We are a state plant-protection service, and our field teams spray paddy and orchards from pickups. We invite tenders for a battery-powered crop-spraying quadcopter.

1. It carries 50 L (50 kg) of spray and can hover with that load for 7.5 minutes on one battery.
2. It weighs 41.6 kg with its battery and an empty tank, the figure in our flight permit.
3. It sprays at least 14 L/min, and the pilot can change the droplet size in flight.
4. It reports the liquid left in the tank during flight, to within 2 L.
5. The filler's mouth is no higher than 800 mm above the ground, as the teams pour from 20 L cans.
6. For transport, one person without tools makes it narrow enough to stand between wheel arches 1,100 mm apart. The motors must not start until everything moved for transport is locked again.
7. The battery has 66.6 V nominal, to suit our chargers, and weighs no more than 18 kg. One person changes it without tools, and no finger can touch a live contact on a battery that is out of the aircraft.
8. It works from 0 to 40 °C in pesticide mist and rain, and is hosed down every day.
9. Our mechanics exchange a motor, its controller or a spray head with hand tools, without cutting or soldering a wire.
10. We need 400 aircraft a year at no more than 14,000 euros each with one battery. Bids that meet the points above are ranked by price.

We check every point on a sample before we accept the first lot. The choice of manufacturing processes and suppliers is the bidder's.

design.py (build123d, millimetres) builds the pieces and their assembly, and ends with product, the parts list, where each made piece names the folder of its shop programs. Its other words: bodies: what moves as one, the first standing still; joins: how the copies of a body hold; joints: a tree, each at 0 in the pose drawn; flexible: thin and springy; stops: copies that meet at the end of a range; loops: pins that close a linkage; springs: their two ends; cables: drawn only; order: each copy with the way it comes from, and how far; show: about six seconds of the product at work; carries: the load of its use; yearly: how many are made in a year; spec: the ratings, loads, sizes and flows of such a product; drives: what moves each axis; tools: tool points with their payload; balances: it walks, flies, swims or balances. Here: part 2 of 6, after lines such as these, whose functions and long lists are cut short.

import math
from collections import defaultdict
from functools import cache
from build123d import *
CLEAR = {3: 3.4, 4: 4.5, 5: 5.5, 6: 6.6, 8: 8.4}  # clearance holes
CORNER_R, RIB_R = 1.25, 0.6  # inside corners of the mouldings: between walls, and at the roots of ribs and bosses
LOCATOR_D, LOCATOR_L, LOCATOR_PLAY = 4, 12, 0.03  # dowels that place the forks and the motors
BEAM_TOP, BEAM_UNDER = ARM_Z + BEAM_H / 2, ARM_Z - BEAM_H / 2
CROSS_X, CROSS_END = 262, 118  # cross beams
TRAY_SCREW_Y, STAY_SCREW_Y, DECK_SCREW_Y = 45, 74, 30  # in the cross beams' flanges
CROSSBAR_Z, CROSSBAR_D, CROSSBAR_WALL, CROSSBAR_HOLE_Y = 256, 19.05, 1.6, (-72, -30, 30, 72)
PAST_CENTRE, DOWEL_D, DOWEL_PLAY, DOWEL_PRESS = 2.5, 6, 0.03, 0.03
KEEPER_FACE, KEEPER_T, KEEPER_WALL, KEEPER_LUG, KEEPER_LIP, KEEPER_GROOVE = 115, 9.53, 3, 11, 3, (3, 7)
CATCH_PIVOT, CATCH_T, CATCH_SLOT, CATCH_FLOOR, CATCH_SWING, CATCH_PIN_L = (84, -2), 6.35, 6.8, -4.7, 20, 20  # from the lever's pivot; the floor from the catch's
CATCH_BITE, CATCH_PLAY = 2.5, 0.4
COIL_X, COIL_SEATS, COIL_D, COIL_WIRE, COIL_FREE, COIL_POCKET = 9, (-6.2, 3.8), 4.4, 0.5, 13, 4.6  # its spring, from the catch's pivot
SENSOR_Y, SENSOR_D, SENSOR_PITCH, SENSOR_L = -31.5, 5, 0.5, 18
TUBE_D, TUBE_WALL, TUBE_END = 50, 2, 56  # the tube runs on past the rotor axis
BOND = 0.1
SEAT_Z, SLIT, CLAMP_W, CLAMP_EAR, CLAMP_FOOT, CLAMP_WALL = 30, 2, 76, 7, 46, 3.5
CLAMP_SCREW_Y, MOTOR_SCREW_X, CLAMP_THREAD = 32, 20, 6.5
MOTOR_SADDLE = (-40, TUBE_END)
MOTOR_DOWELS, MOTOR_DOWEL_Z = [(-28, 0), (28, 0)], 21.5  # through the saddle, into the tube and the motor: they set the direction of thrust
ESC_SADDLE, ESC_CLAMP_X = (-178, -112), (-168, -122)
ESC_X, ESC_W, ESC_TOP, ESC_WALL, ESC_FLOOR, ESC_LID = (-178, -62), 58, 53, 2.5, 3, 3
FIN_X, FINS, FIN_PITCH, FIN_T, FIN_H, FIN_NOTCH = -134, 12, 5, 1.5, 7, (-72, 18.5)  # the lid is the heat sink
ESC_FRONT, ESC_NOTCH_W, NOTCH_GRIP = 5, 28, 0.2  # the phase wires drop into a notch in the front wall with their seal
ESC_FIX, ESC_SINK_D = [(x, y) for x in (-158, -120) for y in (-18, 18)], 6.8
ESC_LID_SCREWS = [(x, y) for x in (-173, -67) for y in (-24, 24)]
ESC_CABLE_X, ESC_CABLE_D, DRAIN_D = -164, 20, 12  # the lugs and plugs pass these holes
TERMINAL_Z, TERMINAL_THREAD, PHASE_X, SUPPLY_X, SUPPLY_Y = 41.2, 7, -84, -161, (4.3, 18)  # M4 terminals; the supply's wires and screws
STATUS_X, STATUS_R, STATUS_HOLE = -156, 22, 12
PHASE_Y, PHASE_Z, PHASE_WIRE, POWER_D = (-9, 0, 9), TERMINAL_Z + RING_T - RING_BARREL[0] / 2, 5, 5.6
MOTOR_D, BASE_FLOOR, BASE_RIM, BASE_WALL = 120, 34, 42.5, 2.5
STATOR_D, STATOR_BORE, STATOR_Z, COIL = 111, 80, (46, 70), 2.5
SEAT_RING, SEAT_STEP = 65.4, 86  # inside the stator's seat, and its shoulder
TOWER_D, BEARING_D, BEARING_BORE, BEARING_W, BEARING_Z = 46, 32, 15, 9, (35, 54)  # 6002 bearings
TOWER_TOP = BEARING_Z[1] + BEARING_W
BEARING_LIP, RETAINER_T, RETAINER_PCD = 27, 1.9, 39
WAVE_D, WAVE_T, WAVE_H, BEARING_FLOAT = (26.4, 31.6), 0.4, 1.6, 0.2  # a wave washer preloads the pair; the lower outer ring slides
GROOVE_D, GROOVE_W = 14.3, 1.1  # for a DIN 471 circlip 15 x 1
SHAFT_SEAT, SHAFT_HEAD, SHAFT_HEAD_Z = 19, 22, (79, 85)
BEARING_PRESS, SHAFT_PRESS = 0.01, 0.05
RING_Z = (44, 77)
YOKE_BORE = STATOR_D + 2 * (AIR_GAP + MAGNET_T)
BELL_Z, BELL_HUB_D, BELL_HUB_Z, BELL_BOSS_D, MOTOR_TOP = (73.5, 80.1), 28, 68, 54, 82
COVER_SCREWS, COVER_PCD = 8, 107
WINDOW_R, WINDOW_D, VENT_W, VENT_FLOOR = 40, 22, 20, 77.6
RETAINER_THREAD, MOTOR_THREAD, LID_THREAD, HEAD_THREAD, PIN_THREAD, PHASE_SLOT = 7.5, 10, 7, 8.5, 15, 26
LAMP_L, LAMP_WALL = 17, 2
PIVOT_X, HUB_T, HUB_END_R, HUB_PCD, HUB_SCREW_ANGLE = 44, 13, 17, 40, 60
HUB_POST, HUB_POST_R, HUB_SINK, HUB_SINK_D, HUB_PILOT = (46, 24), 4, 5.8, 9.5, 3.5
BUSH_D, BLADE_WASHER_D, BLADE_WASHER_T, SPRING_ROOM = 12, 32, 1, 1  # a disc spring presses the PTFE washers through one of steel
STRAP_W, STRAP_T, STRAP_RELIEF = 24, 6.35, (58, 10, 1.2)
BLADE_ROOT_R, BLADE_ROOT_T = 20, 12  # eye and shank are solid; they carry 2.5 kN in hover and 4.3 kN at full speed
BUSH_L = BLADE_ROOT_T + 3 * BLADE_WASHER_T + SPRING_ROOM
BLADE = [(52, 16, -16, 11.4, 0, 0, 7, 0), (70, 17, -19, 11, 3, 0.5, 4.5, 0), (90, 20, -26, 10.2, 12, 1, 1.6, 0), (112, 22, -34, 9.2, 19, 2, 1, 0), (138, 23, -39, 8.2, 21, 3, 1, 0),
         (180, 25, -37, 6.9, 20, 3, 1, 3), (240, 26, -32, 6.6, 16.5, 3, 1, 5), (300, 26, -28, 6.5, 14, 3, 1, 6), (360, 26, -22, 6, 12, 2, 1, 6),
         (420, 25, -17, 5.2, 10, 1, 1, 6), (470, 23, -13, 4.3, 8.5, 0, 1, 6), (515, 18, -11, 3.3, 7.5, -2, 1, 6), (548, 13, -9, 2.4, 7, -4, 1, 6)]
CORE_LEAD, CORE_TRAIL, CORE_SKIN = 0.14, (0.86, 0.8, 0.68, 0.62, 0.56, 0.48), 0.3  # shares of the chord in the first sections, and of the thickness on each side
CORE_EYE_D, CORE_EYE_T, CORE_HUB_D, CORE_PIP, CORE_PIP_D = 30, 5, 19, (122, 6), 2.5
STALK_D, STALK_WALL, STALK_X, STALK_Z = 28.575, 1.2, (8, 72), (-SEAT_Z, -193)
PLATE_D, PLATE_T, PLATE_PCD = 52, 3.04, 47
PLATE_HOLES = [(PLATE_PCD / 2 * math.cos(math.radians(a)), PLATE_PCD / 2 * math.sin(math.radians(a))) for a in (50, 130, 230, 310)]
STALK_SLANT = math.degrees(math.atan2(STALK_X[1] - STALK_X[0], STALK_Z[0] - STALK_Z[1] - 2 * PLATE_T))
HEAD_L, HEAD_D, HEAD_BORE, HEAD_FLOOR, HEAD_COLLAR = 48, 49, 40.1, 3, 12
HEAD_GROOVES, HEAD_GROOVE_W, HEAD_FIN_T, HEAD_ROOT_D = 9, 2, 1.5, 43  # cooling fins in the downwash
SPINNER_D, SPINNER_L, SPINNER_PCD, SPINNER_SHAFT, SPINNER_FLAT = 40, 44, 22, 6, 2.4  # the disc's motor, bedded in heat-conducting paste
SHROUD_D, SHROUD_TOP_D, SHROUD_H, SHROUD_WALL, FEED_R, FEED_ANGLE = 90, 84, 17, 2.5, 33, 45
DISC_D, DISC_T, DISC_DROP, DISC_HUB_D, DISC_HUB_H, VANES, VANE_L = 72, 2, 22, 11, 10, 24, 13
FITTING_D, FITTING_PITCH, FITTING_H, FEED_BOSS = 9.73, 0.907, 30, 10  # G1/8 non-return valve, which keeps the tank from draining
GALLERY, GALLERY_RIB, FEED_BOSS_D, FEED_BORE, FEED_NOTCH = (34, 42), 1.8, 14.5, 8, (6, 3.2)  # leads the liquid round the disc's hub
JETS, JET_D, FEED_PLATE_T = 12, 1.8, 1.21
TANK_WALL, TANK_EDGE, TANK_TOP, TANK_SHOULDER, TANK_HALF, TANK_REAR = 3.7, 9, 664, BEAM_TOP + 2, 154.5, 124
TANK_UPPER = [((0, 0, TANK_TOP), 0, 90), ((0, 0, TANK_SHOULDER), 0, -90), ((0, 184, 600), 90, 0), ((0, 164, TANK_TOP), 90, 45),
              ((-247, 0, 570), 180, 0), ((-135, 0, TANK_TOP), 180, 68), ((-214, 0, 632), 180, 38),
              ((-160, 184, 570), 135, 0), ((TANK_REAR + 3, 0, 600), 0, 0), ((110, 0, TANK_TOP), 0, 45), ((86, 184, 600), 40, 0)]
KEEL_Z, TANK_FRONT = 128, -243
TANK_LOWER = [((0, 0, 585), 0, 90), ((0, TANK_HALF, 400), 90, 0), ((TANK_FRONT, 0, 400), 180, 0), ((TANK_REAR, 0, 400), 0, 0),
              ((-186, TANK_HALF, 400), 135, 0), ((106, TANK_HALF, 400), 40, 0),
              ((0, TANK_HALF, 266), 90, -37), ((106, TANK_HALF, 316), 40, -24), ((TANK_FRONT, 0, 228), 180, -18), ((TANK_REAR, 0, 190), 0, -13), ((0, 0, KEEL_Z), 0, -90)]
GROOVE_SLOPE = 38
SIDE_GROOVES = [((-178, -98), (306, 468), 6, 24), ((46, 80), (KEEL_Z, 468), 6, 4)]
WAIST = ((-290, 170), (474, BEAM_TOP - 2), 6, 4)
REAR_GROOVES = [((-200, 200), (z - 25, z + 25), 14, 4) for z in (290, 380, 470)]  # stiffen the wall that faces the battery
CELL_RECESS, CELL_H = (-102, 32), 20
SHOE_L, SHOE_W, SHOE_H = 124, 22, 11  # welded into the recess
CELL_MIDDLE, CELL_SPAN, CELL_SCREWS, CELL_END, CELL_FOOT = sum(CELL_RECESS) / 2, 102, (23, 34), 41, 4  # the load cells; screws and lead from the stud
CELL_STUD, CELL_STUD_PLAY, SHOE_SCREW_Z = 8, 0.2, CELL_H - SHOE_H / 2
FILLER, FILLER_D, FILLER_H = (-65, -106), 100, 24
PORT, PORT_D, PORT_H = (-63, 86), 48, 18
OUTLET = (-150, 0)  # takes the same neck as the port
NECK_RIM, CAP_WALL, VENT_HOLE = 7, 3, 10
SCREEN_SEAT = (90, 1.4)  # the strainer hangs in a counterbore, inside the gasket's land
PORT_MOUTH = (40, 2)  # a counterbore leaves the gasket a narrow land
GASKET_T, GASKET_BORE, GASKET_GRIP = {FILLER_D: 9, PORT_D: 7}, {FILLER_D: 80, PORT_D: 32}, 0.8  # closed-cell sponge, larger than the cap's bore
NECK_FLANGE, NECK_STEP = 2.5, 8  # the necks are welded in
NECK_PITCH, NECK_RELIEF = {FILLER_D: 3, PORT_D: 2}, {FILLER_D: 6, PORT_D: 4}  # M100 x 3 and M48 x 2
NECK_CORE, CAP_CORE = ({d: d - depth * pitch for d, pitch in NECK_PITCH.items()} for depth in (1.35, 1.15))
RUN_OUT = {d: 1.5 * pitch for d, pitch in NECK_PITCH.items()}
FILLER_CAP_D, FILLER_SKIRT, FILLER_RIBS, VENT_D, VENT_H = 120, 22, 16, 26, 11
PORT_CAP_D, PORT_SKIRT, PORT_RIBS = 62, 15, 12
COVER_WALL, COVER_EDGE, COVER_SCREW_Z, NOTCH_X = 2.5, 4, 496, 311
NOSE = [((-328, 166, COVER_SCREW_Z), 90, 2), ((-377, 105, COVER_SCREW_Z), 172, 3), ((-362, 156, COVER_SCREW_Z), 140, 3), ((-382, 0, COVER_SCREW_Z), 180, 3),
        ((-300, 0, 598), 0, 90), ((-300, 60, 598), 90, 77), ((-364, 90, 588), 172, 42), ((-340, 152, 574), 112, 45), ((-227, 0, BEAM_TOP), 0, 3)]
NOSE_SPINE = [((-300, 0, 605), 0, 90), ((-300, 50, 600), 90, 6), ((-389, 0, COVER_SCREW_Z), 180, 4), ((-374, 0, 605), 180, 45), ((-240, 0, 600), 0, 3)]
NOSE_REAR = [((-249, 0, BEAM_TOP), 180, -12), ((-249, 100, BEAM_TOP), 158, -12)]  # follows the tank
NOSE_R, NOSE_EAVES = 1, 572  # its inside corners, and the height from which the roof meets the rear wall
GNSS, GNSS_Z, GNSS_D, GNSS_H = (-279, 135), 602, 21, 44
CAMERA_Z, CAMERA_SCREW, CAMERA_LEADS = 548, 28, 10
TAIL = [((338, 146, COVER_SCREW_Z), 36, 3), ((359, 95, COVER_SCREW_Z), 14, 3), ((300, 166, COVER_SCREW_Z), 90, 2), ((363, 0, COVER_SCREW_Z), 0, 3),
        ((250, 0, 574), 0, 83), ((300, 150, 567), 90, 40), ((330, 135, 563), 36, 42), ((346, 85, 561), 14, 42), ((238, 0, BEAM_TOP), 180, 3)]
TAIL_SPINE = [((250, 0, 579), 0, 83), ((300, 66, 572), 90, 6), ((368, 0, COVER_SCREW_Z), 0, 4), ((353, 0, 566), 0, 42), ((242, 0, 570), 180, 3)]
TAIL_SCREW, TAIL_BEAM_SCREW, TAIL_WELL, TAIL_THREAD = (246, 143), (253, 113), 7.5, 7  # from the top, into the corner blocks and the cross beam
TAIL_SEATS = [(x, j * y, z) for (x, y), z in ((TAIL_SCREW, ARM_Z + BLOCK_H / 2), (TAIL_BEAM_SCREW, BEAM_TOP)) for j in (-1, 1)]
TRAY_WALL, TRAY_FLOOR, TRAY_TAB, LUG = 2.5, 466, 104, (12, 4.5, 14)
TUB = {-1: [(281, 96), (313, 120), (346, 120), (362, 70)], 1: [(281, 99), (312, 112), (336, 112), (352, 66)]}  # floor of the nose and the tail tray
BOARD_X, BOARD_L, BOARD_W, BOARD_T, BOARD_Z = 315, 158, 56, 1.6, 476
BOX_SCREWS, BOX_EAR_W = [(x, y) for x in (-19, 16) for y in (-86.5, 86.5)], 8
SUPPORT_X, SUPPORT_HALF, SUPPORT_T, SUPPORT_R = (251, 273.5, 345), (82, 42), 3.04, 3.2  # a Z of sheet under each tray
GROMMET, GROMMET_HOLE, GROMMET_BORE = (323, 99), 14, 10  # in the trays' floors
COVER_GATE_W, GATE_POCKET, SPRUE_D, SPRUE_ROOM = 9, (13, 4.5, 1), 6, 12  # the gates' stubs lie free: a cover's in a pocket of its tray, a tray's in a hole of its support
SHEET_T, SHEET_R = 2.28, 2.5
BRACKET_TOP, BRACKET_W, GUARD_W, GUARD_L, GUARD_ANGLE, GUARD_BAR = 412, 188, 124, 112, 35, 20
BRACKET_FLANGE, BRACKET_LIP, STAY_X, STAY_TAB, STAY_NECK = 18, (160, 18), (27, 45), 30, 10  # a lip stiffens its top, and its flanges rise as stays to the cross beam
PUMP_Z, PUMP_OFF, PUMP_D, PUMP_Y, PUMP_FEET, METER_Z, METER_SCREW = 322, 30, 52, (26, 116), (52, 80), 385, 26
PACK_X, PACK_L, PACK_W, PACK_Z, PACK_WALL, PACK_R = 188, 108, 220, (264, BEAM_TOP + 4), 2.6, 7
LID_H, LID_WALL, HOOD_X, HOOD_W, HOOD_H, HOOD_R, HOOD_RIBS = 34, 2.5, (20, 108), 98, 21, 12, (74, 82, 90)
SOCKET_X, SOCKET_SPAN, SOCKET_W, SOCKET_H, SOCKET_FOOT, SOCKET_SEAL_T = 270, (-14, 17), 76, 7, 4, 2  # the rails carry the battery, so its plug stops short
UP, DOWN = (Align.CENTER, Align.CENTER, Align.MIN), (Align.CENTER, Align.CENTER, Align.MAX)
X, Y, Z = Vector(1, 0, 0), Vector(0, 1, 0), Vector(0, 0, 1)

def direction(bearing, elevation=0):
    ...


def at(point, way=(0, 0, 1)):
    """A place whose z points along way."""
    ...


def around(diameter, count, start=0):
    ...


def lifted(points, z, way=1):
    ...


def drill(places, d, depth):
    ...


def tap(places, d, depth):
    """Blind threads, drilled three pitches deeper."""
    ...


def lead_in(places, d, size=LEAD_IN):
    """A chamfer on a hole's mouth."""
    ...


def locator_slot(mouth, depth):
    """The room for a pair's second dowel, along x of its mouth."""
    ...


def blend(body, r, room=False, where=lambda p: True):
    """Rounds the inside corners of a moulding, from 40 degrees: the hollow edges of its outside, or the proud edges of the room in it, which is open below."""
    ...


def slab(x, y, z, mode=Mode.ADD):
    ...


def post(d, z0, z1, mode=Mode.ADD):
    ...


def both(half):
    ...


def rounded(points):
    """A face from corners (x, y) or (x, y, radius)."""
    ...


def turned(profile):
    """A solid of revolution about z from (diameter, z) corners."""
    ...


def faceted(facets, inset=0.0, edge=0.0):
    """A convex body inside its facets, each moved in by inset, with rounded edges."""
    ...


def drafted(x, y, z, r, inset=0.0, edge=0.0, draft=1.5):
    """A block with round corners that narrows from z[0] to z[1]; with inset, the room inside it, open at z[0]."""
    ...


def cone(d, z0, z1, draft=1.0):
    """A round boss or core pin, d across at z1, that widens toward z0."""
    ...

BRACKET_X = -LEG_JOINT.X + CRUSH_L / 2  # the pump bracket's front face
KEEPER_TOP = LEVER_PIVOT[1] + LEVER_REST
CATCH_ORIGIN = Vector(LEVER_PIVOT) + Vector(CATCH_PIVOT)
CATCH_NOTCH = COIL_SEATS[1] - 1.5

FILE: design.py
def catch_outline():
    """About its pivot. The load pulls the nose in, its ramp rides over the keeper, and the trigger frees it. Heel and toe are its stops on the lever."""
    face, lip, swing = KEEPER_FACE - CATCH_ORIGIN.X, KEEPER_TOP + KEEPER_LIP + CATCH_PLAY - CATCH_ORIGIN.Y, math.radians(CATCH_SWING)
    tip, toe = face - CATCH_BITE, 14
    high = (CATCH_FLOOR + toe * math.sin(swing)) / math.cos(swing)
    return rounded([(-7, CATCH_FLOOR, 0.5), (-3.5, CATCH_FLOOR), (-3, CATCH_FLOOR + 0.4), (1.5, CATCH_FLOOR + 0.6, 3), (COIL_X - 3.6, -1), (COIL_X - 3.2, CATCH_NOTCH, 0.5), (COIL_X + 3.2, CATCH_NOTCH, 0.5),
                    (toe, high), (toe + 2, high + 1), (25, 0, 1.5), (25, 3.6, 1.5), (COIL_X + 3, 7, 8), (5, lip + 6.3, 2), (face + 0.5, lip + 6.3), (tip, lip + 2.5), (tip, lip),
                    (face + 0.5, lip, 0.4), (face + 0.5, 4.6, 0.5), (-3, 4.6, 3), (-7, -1, 2)])


def make_lock_catch():
    with BuildPart() as catch:
        extrude(catch_outline(), CATCH_T / 2, dir=(0, 0, 1), both=True)
        drill(lifted([(0, 0)], CATCH_T / 2), LOCATOR_D + 0.1, CATCH_T)
        drill([at((COIL_X, CATCH_NOTCH, 0), (0, -1, 0))], COIL_POCKET, COIL_SEATS[1] - CATCH_NOTCH)
    return catch.part


def make_catch_spring():
    """Presses with 4 N at rest and 8 N when the trigger is pulled."""
    return make_ring(COIL_D - 2 * COIL_WIRE, COIL_D, COIL_SEATS[1] - COIL_SEATS[0])


def keeper_section():
    """Across the arm, in y and z: a ring on the tube with a lug."""
    with BuildSketch() as section:
        Circle(TUBE_D / 2 + BOND + KEEPER_WALL)
        with Locations((KEEPER_TOP / 2, 0)):
            RectangleRounded(-KEEPER_TOP, KEEPER_LUG, 0.5)
        fillet(section.vertices().filter_by_position(Axis.X, KEEPER_TOP + 1, -1), 2)
        Circle(TUBE_D / 2 + BOND, mode=Mode.SUBTRACT)
    return section.sketch


SENSOR_X, GROOVE_Y = KEEPER_FACE - KEEPER_GROOVE[0], (KEEPER_TOP + KEEPER_LIP, KEEPER_TOP + KEEPER_LIP + KEEPER_GROOVE[1])


def make_lock_keeper():
    with BuildPart() as keeper:
        add(length_of(keeper_section(), (KEEPER_FACE - KEEPER_T, KEEPER_FACE)))
        slab((SENSOR_X, KEEPER_FACE), GROOVE_Y, both(KEEPER_LUG), Mode.SUBTRACT)
        drill([at((SENSOR_X, SENSOR_Y, 0), (1, 0, 0))], SENSOR_D, KEEPER_T)
        lead_in([at((KEEPER_FACE, 0, 0), (1, 0, 0))], TUBE_D + 2 * BOND)
    return keeper.part


# ======== Motor mount and controller
def clamp_section():
    """Half a tube clamp, in y and z, with a flat back."""
    with BuildSketch() as section:
        Circle(TUBE_D / 2 + CLAMP_WALL)
        add(rounded([(-CLAMP_FOOT / 2, 0), (CLAMP_FOOT / 2, 0), (CLAMP_FOOT / 2, SEAT_Z, 1.5), (-CLAMP_FOOT / 2, SEAT_Z, 1.5)]))
        with Locations((0, (SLIT + CLAMP_EAR) / 2)):
            RectangleRounded(CLAMP_W, CLAMP_EAR, 1)
        Circle(TUBE_D / 2, mode=Mode.SUBTRACT)
        with Locations((0, SLIT / 2)):
            Rectangle(2 * CLAMP_W, CLAMP_W, align=(Align.CENTER, Align.MAX), mode=Mode.SUBTRACT)
    return section.sketch


def saddle_section():
    with BuildSketch() as section:
        with Locations((0, (SEAT_Z + SLIT / 2) / 2)):
            RectangleRounded(CLAMP_W, SEAT_Z - SLIT / 2, 1.5)
        Circle(TUBE_D / 2, mode=Mode.SUBTRACT)
        for s in (-1, 1):
            add(rounded([(s * 35, 5, 1), (s * 35, SEAT_Z - 3.5, 1.5), (s * 14, SEAT_Z - 3.5, 0.8), (s * 24, 16, 8), (s * 28.5, 5, 1)]), mode=Mode.SUBTRACT)
    return section.sketch


MOTOR_SCREWS = [(x, y) for x in both(MOTOR_SCREW_X) for y in both(CLAMP_SCREW_Y)]
ESC_SCREWS = [(x, y) for x in ESC_CLAMP_X for y in both(CLAMP_SCREW_Y)]
STALK_SCREWS = [(STALK_X[0] + x, y) for x, y in PLATE_HOLES]


def length_of(section, span):
    with BuildPart() as bar:
        with BuildSketch(Plane.YZ.offset(span[0])):
            add(section)
        extrude(amount=span[1] - span[0])
    return bar.part


def make_motor_saddle():
    with BuildPart() as saddle:
        add(length_of(saddle_section(), MOTOR_SADDLE))
        drill(lifted(MOTOR_SCREWS, SEAT_Z), CLEAR[5], SEAT_Z)
        drill(lifted(MOTOR_DOWELS, SEAT_Z), LOCATOR_D - DOWEL_PRESS, SEAT_Z)
    return saddle.part


def make_motor_clamp():
    with BuildPart() as clamp:
        add(length_of(clamp_section(), MOTOR_SADDLE))
        drill(lifted(MOTOR_SCREWS, SLIT / 2, -1), CLEAR[5], CLAMP_EAR)
        tap(lifted(STALK_SCREWS, SEAT_Z), 3, CLAMP_THREAD)
        drill(lifted([(STALK_X[0], 0)], SEAT_Z), DRAIN_D, 8)  # the atomizer's lead, or a drain
    return clamp.part


def make_controller_saddle():
    with BuildPart() as saddle:
        add(length_of(clamp_section(), ESC_SADDLE))
        drill(lifted(ESC_SCREWS, SLIT / 2, -1), 5, CLAMP_EAR)
        tap(lifted(ESC_FIX, SEAT_Z), 3, CLAMP_THREAD)
        drill(lifted([(ESC_CABLE_X, 0)], SEAT_Z), ESC_CABLE_D, 12)
    return saddle.part


def make_controller_clamp():
    with BuildPart() as clamp:
        add(length_of(clamp_section(), ESC_SADDLE))
        drill(lifted(ESC_SCREWS, SLIT / 2, -1), CLEAR[5], CLAMP_EAR)
    return clamp.part


def controller_outline():
    return rounded([(x, s * ESC_W / 2, 1) for x, s in zip(ESC_X + ESC_X[::-1], (-1, -1, 1, 1))])


def controller_pocket():
    (a, b), w, boss = (ESC_X[0] + ESC_WALL, ESC_X[1] - ESC_FRONT), ESC_W / 2 - ESC_WALL, 11
    half = [(a, w - boss, 5), (a + boss, w, 5), (b - boss, w, 5), (b, w - boss, 5)]
    return rounded(half + [(x, -y, r) for x, y, r in reversed(half)])


def make_controller_housing():
    with BuildPart() as housing:
        with BuildSketch(Plane.XY.offset(SEAT_Z)):
            add(controller_outline())
        extrude(amount=ESC_TOP - SEAT_Z)
        with BuildSketch(Plane.XY.offset(SEAT_Z + ESC_FLOOR)):
            add(controller_pocket())
        extrude(amount=ESC_TOP, mode=Mode.SUBTRACT)
        slab((PHASE_X, ESC_X[1]), both(ESC_NOTCH_W / 2), (SEAT_Z + ESC_FLOOR, ESC_TOP), Mode.SUBTRACT)
        drill(lifted(ESC_FIX, SEAT_Z + ESC_FLOOR), CLEAR[3], ESC_FLOOR)
        lead_in(lifted(ESC_FIX, SEAT_Z + ESC_FLOOR), CLEAR[3], (ESC_SINK_D - CLEAR[3]) / 2)
        drill(lifted([(ESC_CABLE_X, 0)], SEAT_Z + ESC_FLOOR), ESC_CABLE_D, ESC_FLOOR)
        tap(lifted(ESC_LID_SCREWS, ESC_TOP), 3, LID_THREAD)
    return housing.part


def make_phase_seal():
    """Stays on the motor's three wires; the notch and the lid squeeze it. Its x and y are the arm's y and z."""
    low, high = SEAT_Z + ESC_FLOOR, ESC_TOP + 2 * NOTCH_GRIP
    with BuildPart() as seal:
        with BuildSketch():
            with Locations((0, (low + high) / 2)):
                RectangleRounded(ESC_NOTCH_W + 2 * NOTCH_GRIP, high - low, 0.5)
            with Locations(*[(y, PHASE_Z) for y in PHASE_Y]):
                Circle(PHASE_WIRE / 2, mode=Mode.SUBTRACT)
        extrude(amount=ESC_FRONT)
    return seal.part


def status_outline():
    return rounded([(STATUS_X + x, y, 4) for x, y in around(2 * STATUS_R, 3)])


def lid_section():
    """In y and z: a plate with fins."""
    with BuildSketch() as section:
        with Locations((0, ESC_TOP + ESC_LID / 2)):
            RectangleRounded(ESC_W, ESC_LID, 0.4)
        with Locations((0, ESC_TOP + 1 + (ESC_LID + FIN_H - 1) / 2)):
            with GridLocations(FIN_PITCH, 1, FINS, 1):
                RectangleRounded(FIN_T, ESC_LID + FIN_H - 1, 0.6)
    return section.sketch


def make_controller_lid():
    """Bedded on sealant. It presses the power stage down through a heat pad; its fins stand in the downwash, and with the housing 0.035 m2 shed 70 W at a rise of 35 K."""
    top, (x, y) = ESC_TOP + ESC_LID, FIN_NOTCH
    with BuildPart() as lid:
        add(length_of(lid_section(), ESC_X))
        slab((ESC_X[0], FIN_X), both(ESC_W), (top, top + FIN_H), Mode.SUBTRACT)
        for s in (-1, 1):
            slab((x, ESC_X[1]), (s * y, s * ESC_W), (top, top + FIN_H), Mode.SUBTRACT)
        drill(lifted([(STATUS_X, 0)], top), STATUS_HOLE, ESC_LID)
        drill(lifted(ESC_LID_SCREWS, top), CLEAR[3], ESC_LID)
    return lid.part


STATUS_T = 1.5


def make_status_window():
    with BuildPart() as window:
        extrude(status_outline(), STATUS_T, dir=(0, 0, 1))
    return window.part


def lamp_room():
    return turned([(0, -8), (41.6, -8), (41.2, 0), (39.5, LAMP_L - LAMP_WALL, 3), (0, LAMP_L - LAMP_WALL)])


def make_lamp_lens():
    """Its spigot is bonded into the end of the arm tube."""
    bore = TUBE_D - 2 * TUBE_WALL
    with BuildPart() as lens:
        add(turned([(0, -8), (bore - 0.3, -8), (bore - 0.1, 0), (TUBE_D, 0), (TUBE_D - 0.1, 2), (46, 4), (44, LAMP_L, 5), (0, LAMP_L)]))
        add(lamp_room(), mode=Mode.SUBTRACT)
    return lens.part


# ======== Motor
def base_profile():
    d, seat = MOTOR_D, STATOR_BORE - 0.06
    return [(BEARING_LIP, SEAT_Z), (d - 6, SEAT_Z), (d, SEAT_Z + 3), (d, BASE_RIM), (SEAT_STEP, BASE_RIM), (SEAT_STEP, STATOR_Z[0]), (seat, STATOR_Z[0]), (seat, TOWER_TOP - 0.6),
            (seat - 1.2, TOWER_TOP), (BEARING_D + 1, TOWER_TOP), (BEARING_D, TOWER_TOP - 0.5), (BEARING_D, BEARING_Z[0] - BEARING_FLOAT), (BEARING_LIP, BEARING_Z[0] - BEARING_FLOAT)]


def base_pockets():
    """The channel between the bearing tower and the stator's seat, and the one under the windings."""
    with BuildSketch() as inner:
        Circle(SEAT_RING / 2)
        Circle(TOWER_D / 2, mode=Mode.SUBTRACT)
    with BuildSketch() as outer:
        Circle(MOTOR_D / 2 - BASE_WALL)
        Circle(SEAT_STEP / 2, mode=Mode.SUBTRACT)
    return inner.sketch, outer.sketch


BASE_VENTS, BASE_VENT_PCD, BASE_VENT_D = 12, 100, 11


def make_motor_base():
    with BuildPart() as base:
        add(turned(base_profile()))
        for pocket in base_pockets():
            with BuildSketch(Plane.XY.offset(BASE_FLOOR)):
                add(pocket)
            extrude(amount=TOWER_TOP, mode=Mode.SUBTRACT)
        drill(lifted(around(BASE_VENT_PCD, BASE_VENTS, 180 / BASE_VENTS), BASE_FLOOR), BASE_VENT_D, BASE_FLOOR)
        tap(lifted(around(RETAINER_PCD, 3), TOWER_TOP), 3, RETAINER_THREAD)
        tap(lifted(MOTOR_SCREWS, SEAT_Z, -1), 5, MOTOR_THREAD)
        drill(lifted(MOTOR_DOWELS[:1], BASE_FLOOR), LOCATOR_D + LOCATOR_PLAY, BASE_FLOOR)
        add(locator_slot(Plane((*MOTOR_DOWELS[1], BASE_FLOOR), x_dir=X, z_dir=Z), BASE_FLOOR - SEAT_Z), mode=Mode.SUBTRACT)
        slab((-MOTOR_D, -MOTOR_D / 2 + 5), both(PHASE_SLOT / 2), (BASE_FLOOR + 1, BASE_RIM), Mode.SUBTRACT)  # for the phase wires
    return base.part


INNER_SPACER, INNER_SPACER_L = (15.1, 19.05), BEARING_Z[1] - BEARING_Z[0] - BEARING_W
SPACER_D, SPACER_L, SPACER_BORE = BEARING_D - 0.1, INNER_SPACER_L - WAVE_H, WAVE_D[0] - 0.4


def make_bearing_spacer():
    with BuildPart() as spacer:
        Cylinder(SPACER_D / 2, SPACER_L, align=UP)
        Hole(SPACER_BORE / 2)
    return spacer.part


def make_inner_spacer():
    """Carries the force of pressing the shaft in from one inner ring to the other, and on to a sleeve under the base; no ball takes it."""
    return make_ring(*INNER_SPACER, INNER_SPACER_L)


def make_bearing_cover():
    with BuildPart() as cover:
        Cylinder(TOWER_D / 2 + 1, RETAINER_T, align=UP)
        Hole(BEARING_LIP / 2)
        drill(lifted(around(RETAINER_PCD, 3), RETAINER_T), CLEAR[3], RETAINER_T)
    return cover.part


SHAFT_END = BEARING_Z[0] - 3.5


def shaft_profile(stock=0.0):
    d, seat, (under, top), z = BEARING_BORE + BEARING_PRESS + stock, SHAFT_SEAT + SHAFT_PRESS + stock, SHAFT_HEAD_Z, BEARING_Z[0] - 0.05
    return [(0, SHAFT_END), (d - 1, SHAFT_END), (d, SHAFT_END + 0.5), (d, z - GROOVE_W), (GROOVE_D, z - GROOVE_W), (GROOVE_D, z), (d, z), (d, TOWER_TOP),
            (seat - 0.8, TOWER_TOP), (seat, TOWER_TOP + 1), (seat, under), (SHAFT_HEAD - 0.05, under), (SHAFT_HEAD - 0.05, top - 0.5), (SHAFT_HEAD - 1.05, top), (0, top)]


def make_motor_shaft():
    return turned(shaft_profile())


HUB_SCREWS = [tuple(direction(a) * HUB_PCD / 2)[:2] for a in (HUB_SCREW_ANGLE, 180 - HUB_SCREW_ANGLE, 180 + HUB_SCREW_ANGLE, -HUB_SCREW_ANGLE)]


def bell_profile():
    (under, top), spigot, pilot = BELL_Z, YOKE_BORE - 0.06, SHAFT_HEAD + 0.1
    return [(SHAFT_SEAT + 0.8, BELL_HUB_Z), (BELL_HUB_D - 1, BELL_HUB_Z), (BELL_HUB_D, BELL_HUB_Z + 0.5), (BELL_HUB_D, under), (spigot - 1, under), (spigot, under + 0.5), (spigot, RING_Z[1]),
            (MOTOR_D, RING_Z[1]), (MOTOR_D, top), (BELL_BOSS_D, top), (BELL_BOSS_D, MOTOR_TOP), (pilot, MOTOR_TOP), (pilot, SHAFT_HEAD_Z[0]),
            (SHAFT_SEAT + 0.8, SHAFT_HEAD_Z[0]), (SHAFT_SEAT, SHAFT_HEAD_Z[0] - 0.4), (SHAFT_SEAT, BELL_HUB_Z + 0.4)]


def make_rotor_bell():
    """Air rises through the windows and is flung out of the channels under the cooling cover."""
    with BuildPart() as bell:
        add(turned(bell_profile()))
        drill(lifted(around(2 * WINDOW_R, COVER_SCREWS), MOTOR_TOP), WINDOW_D, 12)
        with BuildSketch(Plane.XY.offset(VENT_FLOOR)):
            with PolarLocations(WINDOW_R + 15, COVER_SCREWS):
                Rectangle(30, VENT_W)
        extrude(amount=5, mode=Mode.SUBTRACT)
        drill(lifted(around(COVER_PCD, COVER_SCREWS, 180 / COVER_SCREWS), MOTOR_TOP), 3, 12)
        drill(lifted(HUB_SCREWS, MOTOR_TOP), 5, 12)
    return bell.part


def make_cooling_cover():
    with BuildPart() as cover:
        Cylinder(MOTOR_D / 2, MOTOR_TOP - BELL_Z[1], align=UP)
        Hole(BELL_BOSS_D / 2 + 0.3)
        drill(lifted(around(COVER_PCD, COVER_SCREWS, 180 / COVER_SCREWS), 3), CLEAR[3], 3)
    return cover.part


# ======== Propeller
def hub_outline():
    with BuildSketch() as outline:
        SlotCenterToCenter(2 * PIVOT_X, 2 * HUB_END_R)
        Circle(BELL_BOSS_D / 2 - 1)
        fillet(outline.vertices().filter_by_position(Axis.X, -30, 30), 10)
    return outline.sketch


def make_propeller_hub():
    with BuildPart() as hub:
        extrude(hub_outline(), HUB_T, dir=(0, 0, 1))
        with BuildSketch(Plane.XY.offset(HUB_T)):
            RectangleRounded(*HUB_POST, HUB_POST_R)
        extrude(amount=BUSH_L)  # the blades' stop, and the strap's support
        drill(lifted([(x, 0) for x in both(PIVOT_X)], HUB_T), 8, HUB_T)
        drill(lifted(HUB_SCREWS, HUB_T), CLEAR[5], HUB_T)
        drill(lifted(HUB_SCREWS, HUB_T), HUB_SINK_D, HUB_SINK)
        drill(lifted([(0, 0)], 0, -1), SHAFT_HEAD + 0.1, HUB_PILOT)
    return hub.part


def strap_outline():
    with BuildSketch() as outline:
        SlotCenterToCenter(2 * PIVOT_X, STRAP_W - 6)
        with Locations(*[(x, 0) for x in both(PIVOT_X)]):
            Circle(STRAP_W / 2 + 3)
            Circle(CLEAR[8] / 2, mode=Mode.SUBTRACT)
    return outline.sketch


def make_blade_strap():
    with BuildPart() as strap:
        extrude(strap_outline(), STRAP_T, dir=(0, 0, 1))
        with BuildSketch(Plane.XY.offset(STRAP_T)):
            SlotOverall(*STRAP_RELIEF[:2])
        extrude(amount=-STRAP_RELIEF[2], mode=Mode.SUBTRACT)
    return strap.part


BUSH_PROFILE = [(8.2, 0), (BUSH_D - 0.6, 0), (BUSH_D, 0.3), (BUSH_D, BUSH_L - 0.3), (BUSH_D - 0.6, BUSH_L), (8.2, BUSH_L)]


def make_blade_bush():
    return turned(BUSH_PROFILE)


def chord_height(row, y):
    return row[5] + (y - row[1] + (row[1] - row[2]) / 4) * math.tan(math.radians(row[4]))


AEROFOIL = [(0, 0), (0.04, 0.54), (0.12, 0.88), (0.27, 1), (0.52, 0.74), (0.78, 0.32), (1, 0)]  # shares of the chord and of the thickness


def blade_line(row, way=0):
    """The upper side (1), the lower side (-1) or the mean line (0) of a section."""
    r, lead, trail, thick, _, _, land, camber = row
    share, points = 0.5 if land > 2 else 0.5 + 0.22 * way, []
    for f, h in AEROFOIL:
        y, arch = lead + (trail - lead) * f, camber / 25 * (lead - trail) * f * (1 - f)
        points.append(Vector(r - PIVOT_X, y, chord_height(row, y) + arch + way * (land / 2 + (thick - land) * share * h)))
    return Edge.make_spline(points, parameters=[f ** 0.6 for f, _ in AEROFOIL])


def blade_section(upper, lower):
    """A cambered aerofoil with a land at each edge."""
    return Face(Wire([upper, Edge.make_line(upper @ 1, lower @ 1), lower, Edge.make_line(lower @ 0, upper @ 0)]))


@cache
def blade_loft():
    with BuildPart() as aerofoil:
        loft([blade_section(blade_line(row, 1), blade_line(row, -1)) for row in BLADE])
    return aerofoil.part


def core_line(k, way=0):
    """The upper side (1), the lower side (-1) or the mean line (0) of the core in section k."""
    upper, lower, share = blade_line(BLADE[k], 1), blade_line(BLADE[k], -1), 0.5 + way * (0.5 - CORE_SKIN)
    stations = [CORE_LEAD + (CORE_TRAIL[k] - CORE_LEAD) * n / 3 for n in range(4)]
    return Edge.make_spline([(upper @ f) * share + (lower @ f) * (1 - share) for f in stations], parameters=[0, 1, 2, 3])


def pivot_bore():
    half = BLADE_ROOT_T / 2
    return turned([(0, -half), (BUSH_D + 0.4, -half), (BUSH_D + 0.2, 0), (BUSH_D + 0.4, half), (0, half)])


@cache
def whole_blade():
    half = BLADE_ROOT_T / 2
    with BuildPart() as blade:
        add(blade_loft())
        add(turned([(0, -half), (2 * BLADE_ROOT_R - 0.4, -half), (2 * BLADE_ROOT_R, 0), (2 * BLADE_ROOT_R - 0.4, half), (0, half)]))
        add(pivot_bore(), mode=Mode.SUBTRACT)
    return blade.part


@cache
def make_blade_core_anticlockwise():
    """The first shot. Its hub and two pips hold it in the blade's mould."""
    half, plate = BLADE_ROOT_T / 2, CORE_EYE_T / 2
    with BuildPart() as core:
        loft([blade_section(core_line(k, 1), core_line(k, -1)) for k in range(len(CORE_TRAIL))])
        add(turned([(0, -half), (CORE_HUB_D, -half), (CORE_HUB_D + 0.4, -plate), (CORE_EYE_D, -plate), (CORE_EYE_D, plate), (CORE_HUB_D + 0.4, plate), (CORE_HUB_D, half), (0, half)]))
        add(pivot_bore(), mode=Mode.SUBTRACT)
        add(Pos(*CORE_PIP) * Cylinder(CORE_PIP_D / 2, 3 * BLADE_ROOT_T, mode=Mode.PRIVATE) & blade_loft())
    return core.part


@cache
def make_blade_anticlockwise():
    with BuildPart() as blade:
        add(whole_blade())
        add(make_blade_core_anticlockwise(), mode=Mode.SUBTRACT)
    return blade.part


def make_blade_core_clockwise():
    with BuildPart() as core:
        add(make_blade_core_anticlockwise())
        mirror(about=Plane.XZ, mode=Mode.REPLACE)
    return core.part


def make_blade_clockwise():
    with BuildPart() as blade:
        add(make_blade_anticlockwise())
        mirror(about=Plane.XZ, mode=Mode.REPLACE)
    return blade.part


# ======== Atomizer
STALK_L = math.hypot(STALK_X[1] - STALK_X[0], STALK_Z[0] - STALK_Z[1] - 2 * PLATE_T)


def make_stalk():
    with BuildPart() as stalk:
        Cylinder(STALK_D / 2, STALK_L + 40)
        Hole(STALK_D / 2 - STALK_WALL)
        for way in (1, -1):
            split(bisect_by=Plane((0, 0, way * STALK_L / 2), z_dir=direction(0, 90 - STALK_SLANT) * way), keep=Keep.BOTTOM)
    return stalk.part

def make_stalk_plate():
    with BuildPart() as plate:
        Cylinder(PLATE_D / 2 + 1, PLATE_T, align=UP)
        Hole(GROMMET_HOLE / 2)
        drill(lifted(PLATE_HOLES, PLATE_T), CLEAR[3], PLATE_T)
    return plate.part


def head_profile():
    return [(9, -HEAD_L), (HEAD_D - 1, -HEAD_L), (HEAD_D, 0.5 - HEAD_L), (HEAD_D, -HEAD_COLLAR - 2), (PLATE_D + 2, -HEAD_COLLAR), (PLATE_D + 2, 0),
            (HEAD_BORE + 1, 0), (HEAD_BORE, -0.5), (HEAD_BORE, HEAD_FLOOR - HEAD_L), (9, HEAD_FLOOR - HEAD_L)]


MOTOR_HOLES = around(SPINNER_PCD, 4, 45 - FEED_ANGLE)
HEAD_GROOVE_Z = [2.5 - HEAD_L + k * (HEAD_GROOVE_W + HEAD_FIN_T) for k in range(HEAD_GROOVES)]  # their lower flanks


def make_atomizer_housing():
    """Its 0.015 m2 shed the motor's 50 W at a rise of 40 K."""
    with BuildPart() as housing:
        add(turned(head_profile()))
        with Locations(*[(0, 0, z) for z in HEAD_GROOVE_Z]):
            add(make_ring(HEAD_ROOT_D, HEAD_D + 1, HEAD_GROOVE_W), mode=Mode.SUBTRACT)
        tap(lifted(PLATE_HOLES, 0), 3, HEAD_THREAD)
        drill(lifted(MOTOR_HOLES, -HEAD_L, -1), CLEAR[3], HEAD_FLOOR)
    return housing.part


def shroud_body(inset=0.0):
    return turned([(0, -inset), (SHROUD_TOP_D - 1.2 * inset, -inset, CORNER_R + SHROUD_WALL - inset), (SHROUD_D - 0.6 - 2 * inset, -7 - 0.5 * inset), (SHROUD_D - 2 * inset, -SHROUD_H), (0, -SHROUD_H)])


def shroud_moulding():
    """Two ribs make a gallery round the hub; a notch in the boss feeds it, between two webs."""
    (inner, outer), rib, (wide, high) = GALLERY, 2 * GALLERY_RIB, FEED_NOTCH
    with BuildPart() as shroud:
        add(shroud_body())
        add(shroud_body(SHROUD_WALL), mode=Mode.SUBTRACT)
        for d in (inner - rib, outer):
            add(turned([(d - 0.3, -1), (d + rib + 0.3, -1), (d + rib, -FEED_BOSS), (d, -FEED_BOSS)]))
        with Locations((FEED_R, 0, 0)):
            add(cone(FEED_BOSS_D, -1, -FEED_BOSS))
        with BuildSketch(Plane.XY.offset(-FEED_BOSS)):
            with Locations(*[(outer / 2, y) for y in both((wide + GALLERY_RIB) / 2)]):
                Rectangle(FEED_R - (FEED_BORE + outer) / 2, GALLERY_RIB, align=(Align.MIN, Align.CENTER))
        extrude(amount=FEED_BOSS - 1, taper=-1)
        blend(shroud, RIB_R, where=lambda p: p.Z > -SHROUD_WALL - 0.1 and p.X < FEED_R)
        with Locations((FEED_R, 0, 0)):
            add(cone(FEED_BORE, -FEED_BOSS, 0), mode=Mode.SUBTRACT)
        add(drafted((sum(GALLERY) / 4, FEED_R), both(wide / 2), (-FEED_BOSS, high - FEED_BOSS), 1, draft=3), mode=Mode.SUBTRACT)
        drill(lifted([(0, 0)], 0), 13, SHROUD_WALL)
        drill(lifted(around(SPINNER_PCD, 4, 45), 0), CLEAR[3], SHROUD_WALL)
    return shroud.part


def make_feed_plate():
    """Closes the gallery. Its jets wet the disc all round, inside the vanes."""
    with BuildPart() as plate:
        with BuildSketch():
            Circle(GALLERY[1] / 2 + GALLERY_RIB + 0.5)
            with Locations((FEED_R - FEED_BOSS_D / 2, 0)):
                SlotCenterToCenter(FEED_BOSS_D, FEED_BOSS_D)
            Circle(GALLERY[0] / 2 - GALLERY_RIB, mode=Mode.SUBTRACT)
            with Locations(*around(sum(GALLERY) / 2, JETS, 180 / JETS)):
                Circle(JET_D / 2, mode=Mode.SUBTRACT)
        extrude(amount=FEED_PLATE_T)
    return plate.part


def make_atomizer_shroud():
    with BuildPart() as shroud:
        add(shroud_moulding())
        drill(lifted([(FEED_R, 0)], 0), FITTING_D, FEED_BOSS)  # G1/8
    return shroud.part


def make_atomizer_disc():
    """Bringing 8 L/min to its rim speed at 14,000 rpm takes 0.24 N m, and windage 0.02."""
    with BuildPart() as disc:
        Cylinder(DISC_D / 2, DISC_T, align=DOWN)
        add(cone(DISC_HUB_D, 0, DISC_HUB_H))
        with BuildSketch():
            with PolarLocations(DISC_D / 2 - 1 - VANE_L / 2, VANES):
                Rectangle(VANE_L, 1.4)
        extrude(amount=3, taper=2)
        with BuildSketch(Plane.XY.offset(-DISC_T)):
            Circle(SPINNER_SHAFT / 2 + 0.02)
            with Locations((SPINNER_FLAT + 0.02 + 2, 0)):
                Rectangle(4, 8, mode=Mode.SUBTRACT)  # the shaft's flat drives it
        extrude(amount=DISC_T + DISC_HUB_H, taper=-0.55, mode=Mode.SUBTRACT)
    return disc.part


# ======== Tank
OPENINGS = {FILLER_D: lifted([FILLER], TANK_TOP), PORT_D: lifted([PORT], TANK_TOP) + lifted([OUTLET], KEEL_Z, -1)}


def groove(span, height, depth, r, wall, bearing, grow):
    """A stiffening groove in the wall that faces that bearing."""
    along, slope = X if bearing else Y, math.radians(GROOVE_SLOPE)
    middle, wider = along * sum(span) / 2 + Z * sum(height) / 2, grow * math.tan(slope / 2)
    margin = 2 * (wider - depth / math.tan(slope))
    with BuildPart() as cutter:
        with BuildSketch(Plane(middle + direction(bearing) * (wall - depth - grow), x_dir=along, z_dir=direction(bearing))):
            RectangleRounded(span[1] - span[0] + margin, height[1] - height[0] + margin, r + wider)
        extrude(amount=depth + 0.3, taper=GROOVE_SLOPE - 90)
    return cutter.part


def tank_grooves(grow=0.0):
    return [groove(*sizes, TANK_HALF, bearing, grow) for sizes in (*SIDE_GROOVES, WAIST) for bearing in (90, -90)] + [groove(*sizes, TANK_REAR, 0, grow) for sizes in REAR_GROOVES]


@cache
def plain_tank():
    with BuildPart() as upper:
        add(faceted(TANK_UPPER, edge=TANK_EDGE))
        with BuildSketch(Plane.XZ):  # a recess for the load cells
            with Locations((CELL_MIDDLE, BEAM_TOP)):
                RectangleRounded(CELL_RECESS[1] - CELL_RECESS[0], 2 * CELL_H, 4)
        extrude(amount=200, both=True, mode=Mode.SUBTRACT)
        fillet([e for e in upper.edges(Select.NEW) if e.center().Z < BEAM_TOP + CELL_H + 1], 5.5)
    with BuildPart() as body:
        add(faceted(TANK_LOWER, edge=TANK_EDGE))
        add(upper.part)
        ledge = body.edges().filter_by_position(Axis.Z, TANK_SHOULDER - 1, BEAM_TOP + CELL_H + 1)
        fillet([e for e in ledge if e.is_interior], 2.5)  # the load hangs from this corner
    return body.part


@cache
def tank_body():
    with BuildPart() as body:
        add(plain_tank())
        add(tank_grooves(), mode=Mode.SUBTRACT)
    return body.part


@cache
def tank_room():
    with BuildPart() as room:
        add(plain_tank().solid().offset_3d([], -TANK_WALL, kind=Kind.ARC))
        add(tank_grooves(TANK_WALL), mode=Mode.SUBTRACT)
    return room.part


def make_tank():
    with BuildPart() as tank:
        add(tank_body())
        add(tank_room(), mode=Mode.SUBTRACT)
        for d, places in OPENINGS.items():
            drill(places, d - NECK_STEP, TANK_WALL + 1)
    return tank.part


SHOE_STUDS = lifted([(x, 0) for x in both(CELL_SPAN / 2)], -SHOE_H / 2, -1)
SHOE_SCREWS = [at((x, SHOE_W / 2, 0), (0, 1, 0)) for x in both(CELL_SPAN / 2)]


def make_tank_shoe():
    """Drops over the studs of two load cells and is screwed to them."""
    with BuildPart() as shoe:
        Box(SHOE_L, SHOE_W, SHOE_H)
        drill(SHOE_STUDS, CELL_STUD + CELL_STUD_PLAY, SHOE_H)
        lead_in(SHOE_STUDS, CELL_STUD + CELL_STUD_PLAY, 1)
        drill(SHOE_SCREWS, 4.2, SHOE_W)
    return shoe.part


def neck_profile(d, h):
    """Its spigot lies in the tank's wall and its flange is spin-welded to it."""
    bore, spigot, flange, core, relief = d - 2 * NECK_RIM, d - NECK_STEP - 0.2, d + NECK_STEP, NECK_CORE[d], NECK_FLANGE + NECK_RELIEF[d]
    mouth, deep = SCREEN_SEAT if d == FILLER_D else PORT_MOUTH
    return [(core, h), (d, h - (d - core) / 2), (d, relief), (core, relief), (core, NECK_FLANGE), (flange, NECK_FLANGE),
            (flange, 0), (spigot, 0), (spigot, 0.5 - TANK_WALL), (spigot - 1, -TANK_WALL), (bore, -TANK_WALL), (bore, h - deep), (mouth, h - deep), (mouth, h)]


def make_filler_neck():
    return turned(neck_profile(FILLER_D, FILLER_H))


def make_port_neck():
    return turned(neck_profile(PORT_D, PORT_H))


def cap_room(neck, skirt, vent):
    with BuildPart() as room:
        add(cone(CAP_CORE[neck], -skirt, 0, 0.55))
        if vent:
            add(cone(VENT_D - 2 * CAP_WALL, -1, VENT_H, 5))
    return room.part


def cap_moulding(neck, outside, skirt, ribs, vent):
    """z = 0 is the face that presses the gasket."""
    wall = neck + 5
    with BuildPart() as body:
        add(turned([(0, -skirt), (wall + 1, -skirt), (wall, CAP_WALL, 2.5), (0, CAP_WALL)]))
        add(turned([(0, -skirt), (outside, -skirt), (outside - 0.2, 2.5 - skirt), (0, 2.5 - skirt)]))
        with BuildSketch(Plane.XY.offset(-skirt)):
            with PolarLocations(outside / 2 + neck / 8 - (outside - neck) / 7, ribs, 180 / ribs):
                Circle(neck / 8)
        extrude(amount=2.5, taper=-1, mode=Mode.SUBTRACT)  # scallops between the ribs
        with BuildSketch(Plane.XY.offset(-skirt)):
            with PolarLocations(neck / 2 + (outside - neck) / 4, ribs):
                RectangleRounded((outside - neck) / 2 - 0.6, 3.2, 1.2)
        extrude(amount=skirt + 0.3, taper=1)
        with BuildSketch(Plane.XY.offset(CAP_WALL)):
            with Locations(*[(0, y) for y in both(neck / 9)]):
                SlotOverall(0.9 * neck, 1.8)
        extrude(amount=neck / 16, taper=2)  # grip bars
        if vent:
            add(cone(VENT_D, 0, VENT_H + CAP_WALL, 5))
            drill(lifted([(0, 0)], VENT_H + CAP_WALL), VENT_HOLE, CAP_WALL + 1)
        add(cap_room(neck, skirt, vent), mode=Mode.SUBTRACT)
    return body.part


def cap(neck, outside, skirt, ribs, vent):
    with BuildPart() as threaded:
        add(cap_moulding(neck, outside, skirt, ribs, vent))
        post(neck, -skirt, -RUN_OUT[neck], Mode.SUBTRACT)
    return threaded.part


FILLER_CAP, PORT_CAP = (FILLER_D, FILLER_CAP_D, FILLER_SKIRT, FILLER_RIBS, True), (PORT_D, PORT_CAP_D, PORT_SKIRT, PORT_RIBS, False)


def make_filler_cap():
    return cap(*FILLER_CAP)


def make_port_cap():
    return cap(*PORT_CAP)


def gasket(neck):
    """z = 0 lies in the cap."""
    with BuildPart() as ring:
        Cylinder((CAP_CORE[neck] + GASKET_GRIP) / 2, GASKET_T[neck], align=UP)
        Hole(GASKET_BORE[neck] / 2)
    return ring.part


def make_filler_gasket():
    return gasket(FILLER_D)


def make_port_gasket():
    return gasket(PORT_D)


BRACKET_KNEE, LIP_Z = CROSSBAR_Z - 16, BRACKET_TOP + 3  # where the bends begin
BRACKET_HOLES = [(y, CROSSBAR_Z) for y in CROSSBAR_HOLE_Y] + [(s * y, PUMP_Z) for y in PUMP_FEET for s in (-1, 1)] + [(y, METER_Z) for y in both(METER_SCREW)]
SHEET_BEND = SHEET_T + SHEET_R
BRACKET_FOOT, STAY_TOP = BRACKET_KNEE + 4, BEAM_UNDER - TRAY_WALL - SUPPORT_T  # the tabs lie under the tray's support
STAY_HOLE = (-CROSS_X - BRACKET_X, STAY_SCREW_Y)


def bracket_outline():
    """The flat of the web, in y and z."""
    w, g = BRACKET_W / 2 - SHEET_BEND, GUARD_W / 2
    half = [(g, BRACKET_KNEE), (g, BRACKET_FOOT, 2), (w, BRACKET_FOOT), (w, BRACKET_TOP)]
    return half + [(-p[0], *p[1:]) for p in reversed(half)]


def stay_outline():
    """The flat of a flange, in x and z."""
    (a, b), top = STAY_X, STAY_TOP - SHEET_BEND
    return rounded([(SHEET_BEND, BRACKET_FOOT), (BRACKET_FLANGE, BRACKET_FOOT, 4), (b, top - 50, 20), (b, top), (a, top), (a, top - STAY_NECK, 5), (SHEET_BEND + 3, BRACKET_TOP, 1), (SHEET_BEND, BRACKET_TOP)])


def stay_tab():
    """The flat of a tab, in x and y."""
    (a, b), root, tip = STAY_X, BRACKET_W / 2 - SHEET_BEND, BRACKET_W / 2 - STAY_TAB
    with BuildSketch() as tab:
        add(rounded([(a, root), (a, tip, 3), (b, tip, 3), (b, root)]))
        with Locations(STAY_HOLE):
            Circle(CLEAR[4] / 2, mode=Mode.SUBTRACT)
    return tab.sketch


def pump_stay():
    """One flange with its tab."""
    w = BRACKET_W / 2
    with BuildPart() as stay:
        with BuildSketch(Plane.XZ.offset(-w)):
            add(stay_outline())
        extrude(amount=SHEET_T)
        revolve(stay.faces().sort_by(Axis.Z)[-1], Axis((0, w - SHEET_BEND, STAY_TOP - SHEET_BEND), X), 90)
        revolve(stay.faces().sort_by(Axis.X)[0], Axis((SHEET_BEND, w - SHEET_BEND, 0), Z), 90)
        with BuildSketch(Plane.XY.offset(STAY_TOP - SHEET_T)):
            add(stay_tab())
        extrude(amount=SHEET_T)
    return stay.part


def guard_outline():
    w = GUARD_W / 2
    with BuildSketch() as guard:
        add(rounded([(-w, 0), (w, 0), (w, GUARD_L, 10), (-w, GUARD_L, 10)]))
        with Locations((0, GUARD_L / 2)):
            RectangleRounded(GUARD_W - 2 * GUARD_BAR, GUARD_L - 28, 8, mode=Mode.SUBTRACT)
    return guard.sketch


def make_pump_bracket():
    """A channel from the crossbar to the cross beam that carries the pumps and the flow meter and rings above the blades' beat; its lower part guards the tank's keel. The front face is x = 0."""
    hinge, low, top = Axis((SHEET_BEND, 0, BRACKET_KNEE), (0, -1, 0)), BRACKET_TOP - 1, LIP_Z + SHEET_BEND
    with BuildPart() as bracket:
        with BuildSketch(Plane.YZ):
            add(rounded(bracket_outline()))
            with Locations(*BRACKET_HOLES):
                Circle(CLEAR[4] / 2, mode=Mode.SUBTRACT)
        extrude(amount=SHEET_T)
        revolve(bracket.faces().sort_by(Axis.Z)[0], hinge, GUARD_ANGLE)
        foot = Plane((0, 0, BRACKET_KNEE), x_dir=(0, 1, 0), z_dir=(-1, 0, 0))
        foot = Plane(Vertex(foot.origin).rotate(hinge, GUARD_ANGLE).center(), x_dir=foot.x_dir, z_dir=foot.z_dir.rotate(Axis((0, 0, 0), hinge.direction), GUARD_ANGLE))
        with BuildSketch(foot):
            add(guard_outline())
        extrude(amount=-SHEET_T)
        add([pump_stay(), pump_stay().mirror(Plane.XZ)])
        with BuildSketch(Plane.XZ):
            add(rounded([(0, low), (SHEET_T, low), (SHEET_T, top - SHEET_T, SHEET_R), (BRACKET_LIP[1], top - SHEET_T), (BRACKET_LIP[1], top), (0, top, SHEET_BEND)]))
        extrude(amount=BRACKET_LIP[0] / 2, both=True)
    return bracket.part


# ======== Covers and trays
def cover_screws(facets):
    """On the first two facets, both sides."""
    return [at((x, s * y, z), direction(s * bearing, elevation)) for (x, y, z), bearing, elevation in facets[:2] for s in (-1, 1)]


def cover_notch(end):
    """Clears the cross beam, the corner blocks and the locks."""
    with BuildPart() as notch:
        with BuildSketch(Plane.XZ):
            add(rounded([(end * 200, BEAM_UNDER - 5), (end * (NOTCH_X + 3), BEAM_UNDER - 5), (end * NOTCH_X, BEAM_TOP, 6), (end * 200, BEAM_TOP)]))
        extrude(amount=200, both=True)
    return notch.part


@cache
def nose_body(inset=0.0):
    with BuildPart() as body:
        add(faceted(NOSE, inset, COVER_EDGE))
        add(faceted(NOSE_SPINE, inset, COVER_EDGE))
        with Locations(*[(GNSS[0], y, 0) for y in both(GNSS[1])]):
            add(cone(GNSS_D + 7 - 2 * inset, 560, GNSS_Z - inset, 6))
        add(faceted(NOSE_REAR, -inset), mode=Mode.SUBTRACT)
        split(bisect_by=Plane.XY.offset(BEAM_UNDER))
        blend(body, NOSE_R, inset, lambda p: not inset or p.Z > NOSE_EAVES)
    return body.part


CAMERA_SEAT = Plane(NOSE_SPINE[2][0], x_dir=(0, -1, 0), z_dir=direction(*NOSE_SPINE[2][1:])).location * Pos(0, CAMERA_Z - COVER_SCREW_Z, 0)
CAMERA_HOLES = {CLEAR[3]: [CAMERA_SEAT * Pos(x, 0, 0) for x in both(CAMERA_SCREW)], CAMERA_LEADS: [CAMERA_SEAT]}


@cache
def nose_moulding():
    with BuildPart() as cover:
        add(nose_body())
        add(nose_body(COVER_WALL), mode=Mode.SUBTRACT)
        add(cover_notch(-1), mode=Mode.SUBTRACT)
        drill(lifted([(GNSS[0], y) for y in both(GNSS[1])], GNSS_Z), 8.4, COVER_WALL)
    return cover.part


def make_nose_cover():
    with BuildPart() as cover:
        add(nose_moulding())
        drill(cover_screws(NOSE), CLEAR[3], 4)
        for d, places in CAMERA_HOLES.items():
            drill(places, d, 4)
    return cover.part


@cache
def tail_body(inset=0.0):
    with BuildPart() as body:
        add(faceted(TAIL, inset, COVER_EDGE))
        add(faceted(TAIL_SPINE, inset, COVER_EDGE))
        split(bisect_by=Plane.XY.offset(BEAM_UNDER))
        if not inset:
            blend(body, CORNER_R)
    return body.part


def tail_opening(wall=0.0):
    """A bay for the battery's lid, and for its plug a well that drains forward; with wall, the room that their walls take."""
    with BuildPart() as opening:
        add(drafted((PACK_X, PACK_X + PACK_L / 2 + 5), both(PACK_W / 2 + 4), (600, BEAM_TOP - 5), 8, -wall, draft=1))
        add(drafted((PACK_X, PACK_X + HOOD_X[1] + 4), both(HOOD_W / 2 + 4), (600, BEAM_TOP + COVER_WALL), HOOD_R, -wall, CORNER_R, draft=1))
    return opening.part


def tail_wells(wall=0.0):
    with BuildPart() as wells:
        for x, y, z in TAIL_SEATS:
            with Locations((x, y)):
                add(cone(TAIL_WELL + 2 * wall, 580, z + COVER_WALL - wall))
    return wells.part


@cache
def tail_room():
    with BuildPart() as room:
        add(tail_body(COVER_WALL))
        add(tail_opening(COVER_WALL), mode=Mode.SUBTRACT)
        blend(room, CORNER_R, True, lambda p: p.Z > BEAM_TOP + COVER_WALL)
        add(cover_notch(1))
        add(tail_wells(COVER_WALL), mode=Mode.SUBTRACT)
    return room.part


def socket_outline(grow=0.0):
    with BuildSketch() as outline:
        with Locations((sum(SOCKET_SPAN) / 2, 0)):
            RectangleRounded(SOCKET_SPAN[1] - SOCKET_SPAN[0] + 2 * grow, SOCKET_W + 2 * grow, 4 + grow)
    return outline.sketch


@cache
def tail_moulding():
    with BuildPart() as cover:
        add(tail_body())
        add(tail_room(), mode=Mode.SUBTRACT)
        add(tail_opening(), mode=Mode.SUBTRACT)
        add(tail_wells(), mode=Mode.SUBTRACT)
        drill([at((x, y, z + COVER_WALL)) for x, y, z in TAIL_SEATS], CLEAR[3], COVER_WALL)
        extrude(Pos(SOCKET_X, 0, BEAM_TOP) * socket_outline(0.5), COVER_WALL, dir=(0, 0, 1), mode=Mode.SUBTRACT)
    return cover.part


def make_socket_seal():
    """Lies in the well and hugs the socket; the battery's flange squeezes it."""
    with BuildPart() as seal:
        with BuildSketch():
            add(socket_outline(6))
            add(socket_outline(-0.3), mode=Mode.SUBTRACT)
        extrude(amount=SOCKET_SEAL_T)
    return seal.part


def make_tail_cover():
    with BuildPart() as cover:
        add(tail_moulding())
        drill(cover_screws(TAIL), CLEAR[3], 4)
    return cover.part


def tub(end, inset=0.0):
    """The hollow of a tray, wider at the rim."""
    half = [(end * x, y, 8) for x, y in TUB[end]]
    with BuildPart() as body:
        with BuildSketch(Plane.XY.offset(TRAY_FLOOR + inset)):
            add(rounded(half + [(x, -y, r) for x, y, r in reversed(half)]))
            offset(amount=-inset + 0.01)
        extrude(amount=BEAM_UNDER - TRAY_FLOOR - inset, taper=-8)
        fillet(body.faces().sort_by(Axis.Z)[0].edges(), CORNER_R + TRAY_WALL - inset)
    return body.part


def gate_pocket(end):
    """In the tray's rim, under the gate of its cover."""
    (wide, reach, deep), bounds = GATE_POCKET, (nose_body() if end < 0 else tail_body()).bounding_box()
    edge = bounds.min.X if end < 0 else bounds.max.X
    return drafted((edge - reach, edge + reach), both(wide / 2), (BEAM_UNDER, BEAM_UNDER - deep), 2, draft=10)


def board_screws(end):
    return [(end * (BOARD_X + x), end * y) for x, y in BOX_SCREWS]
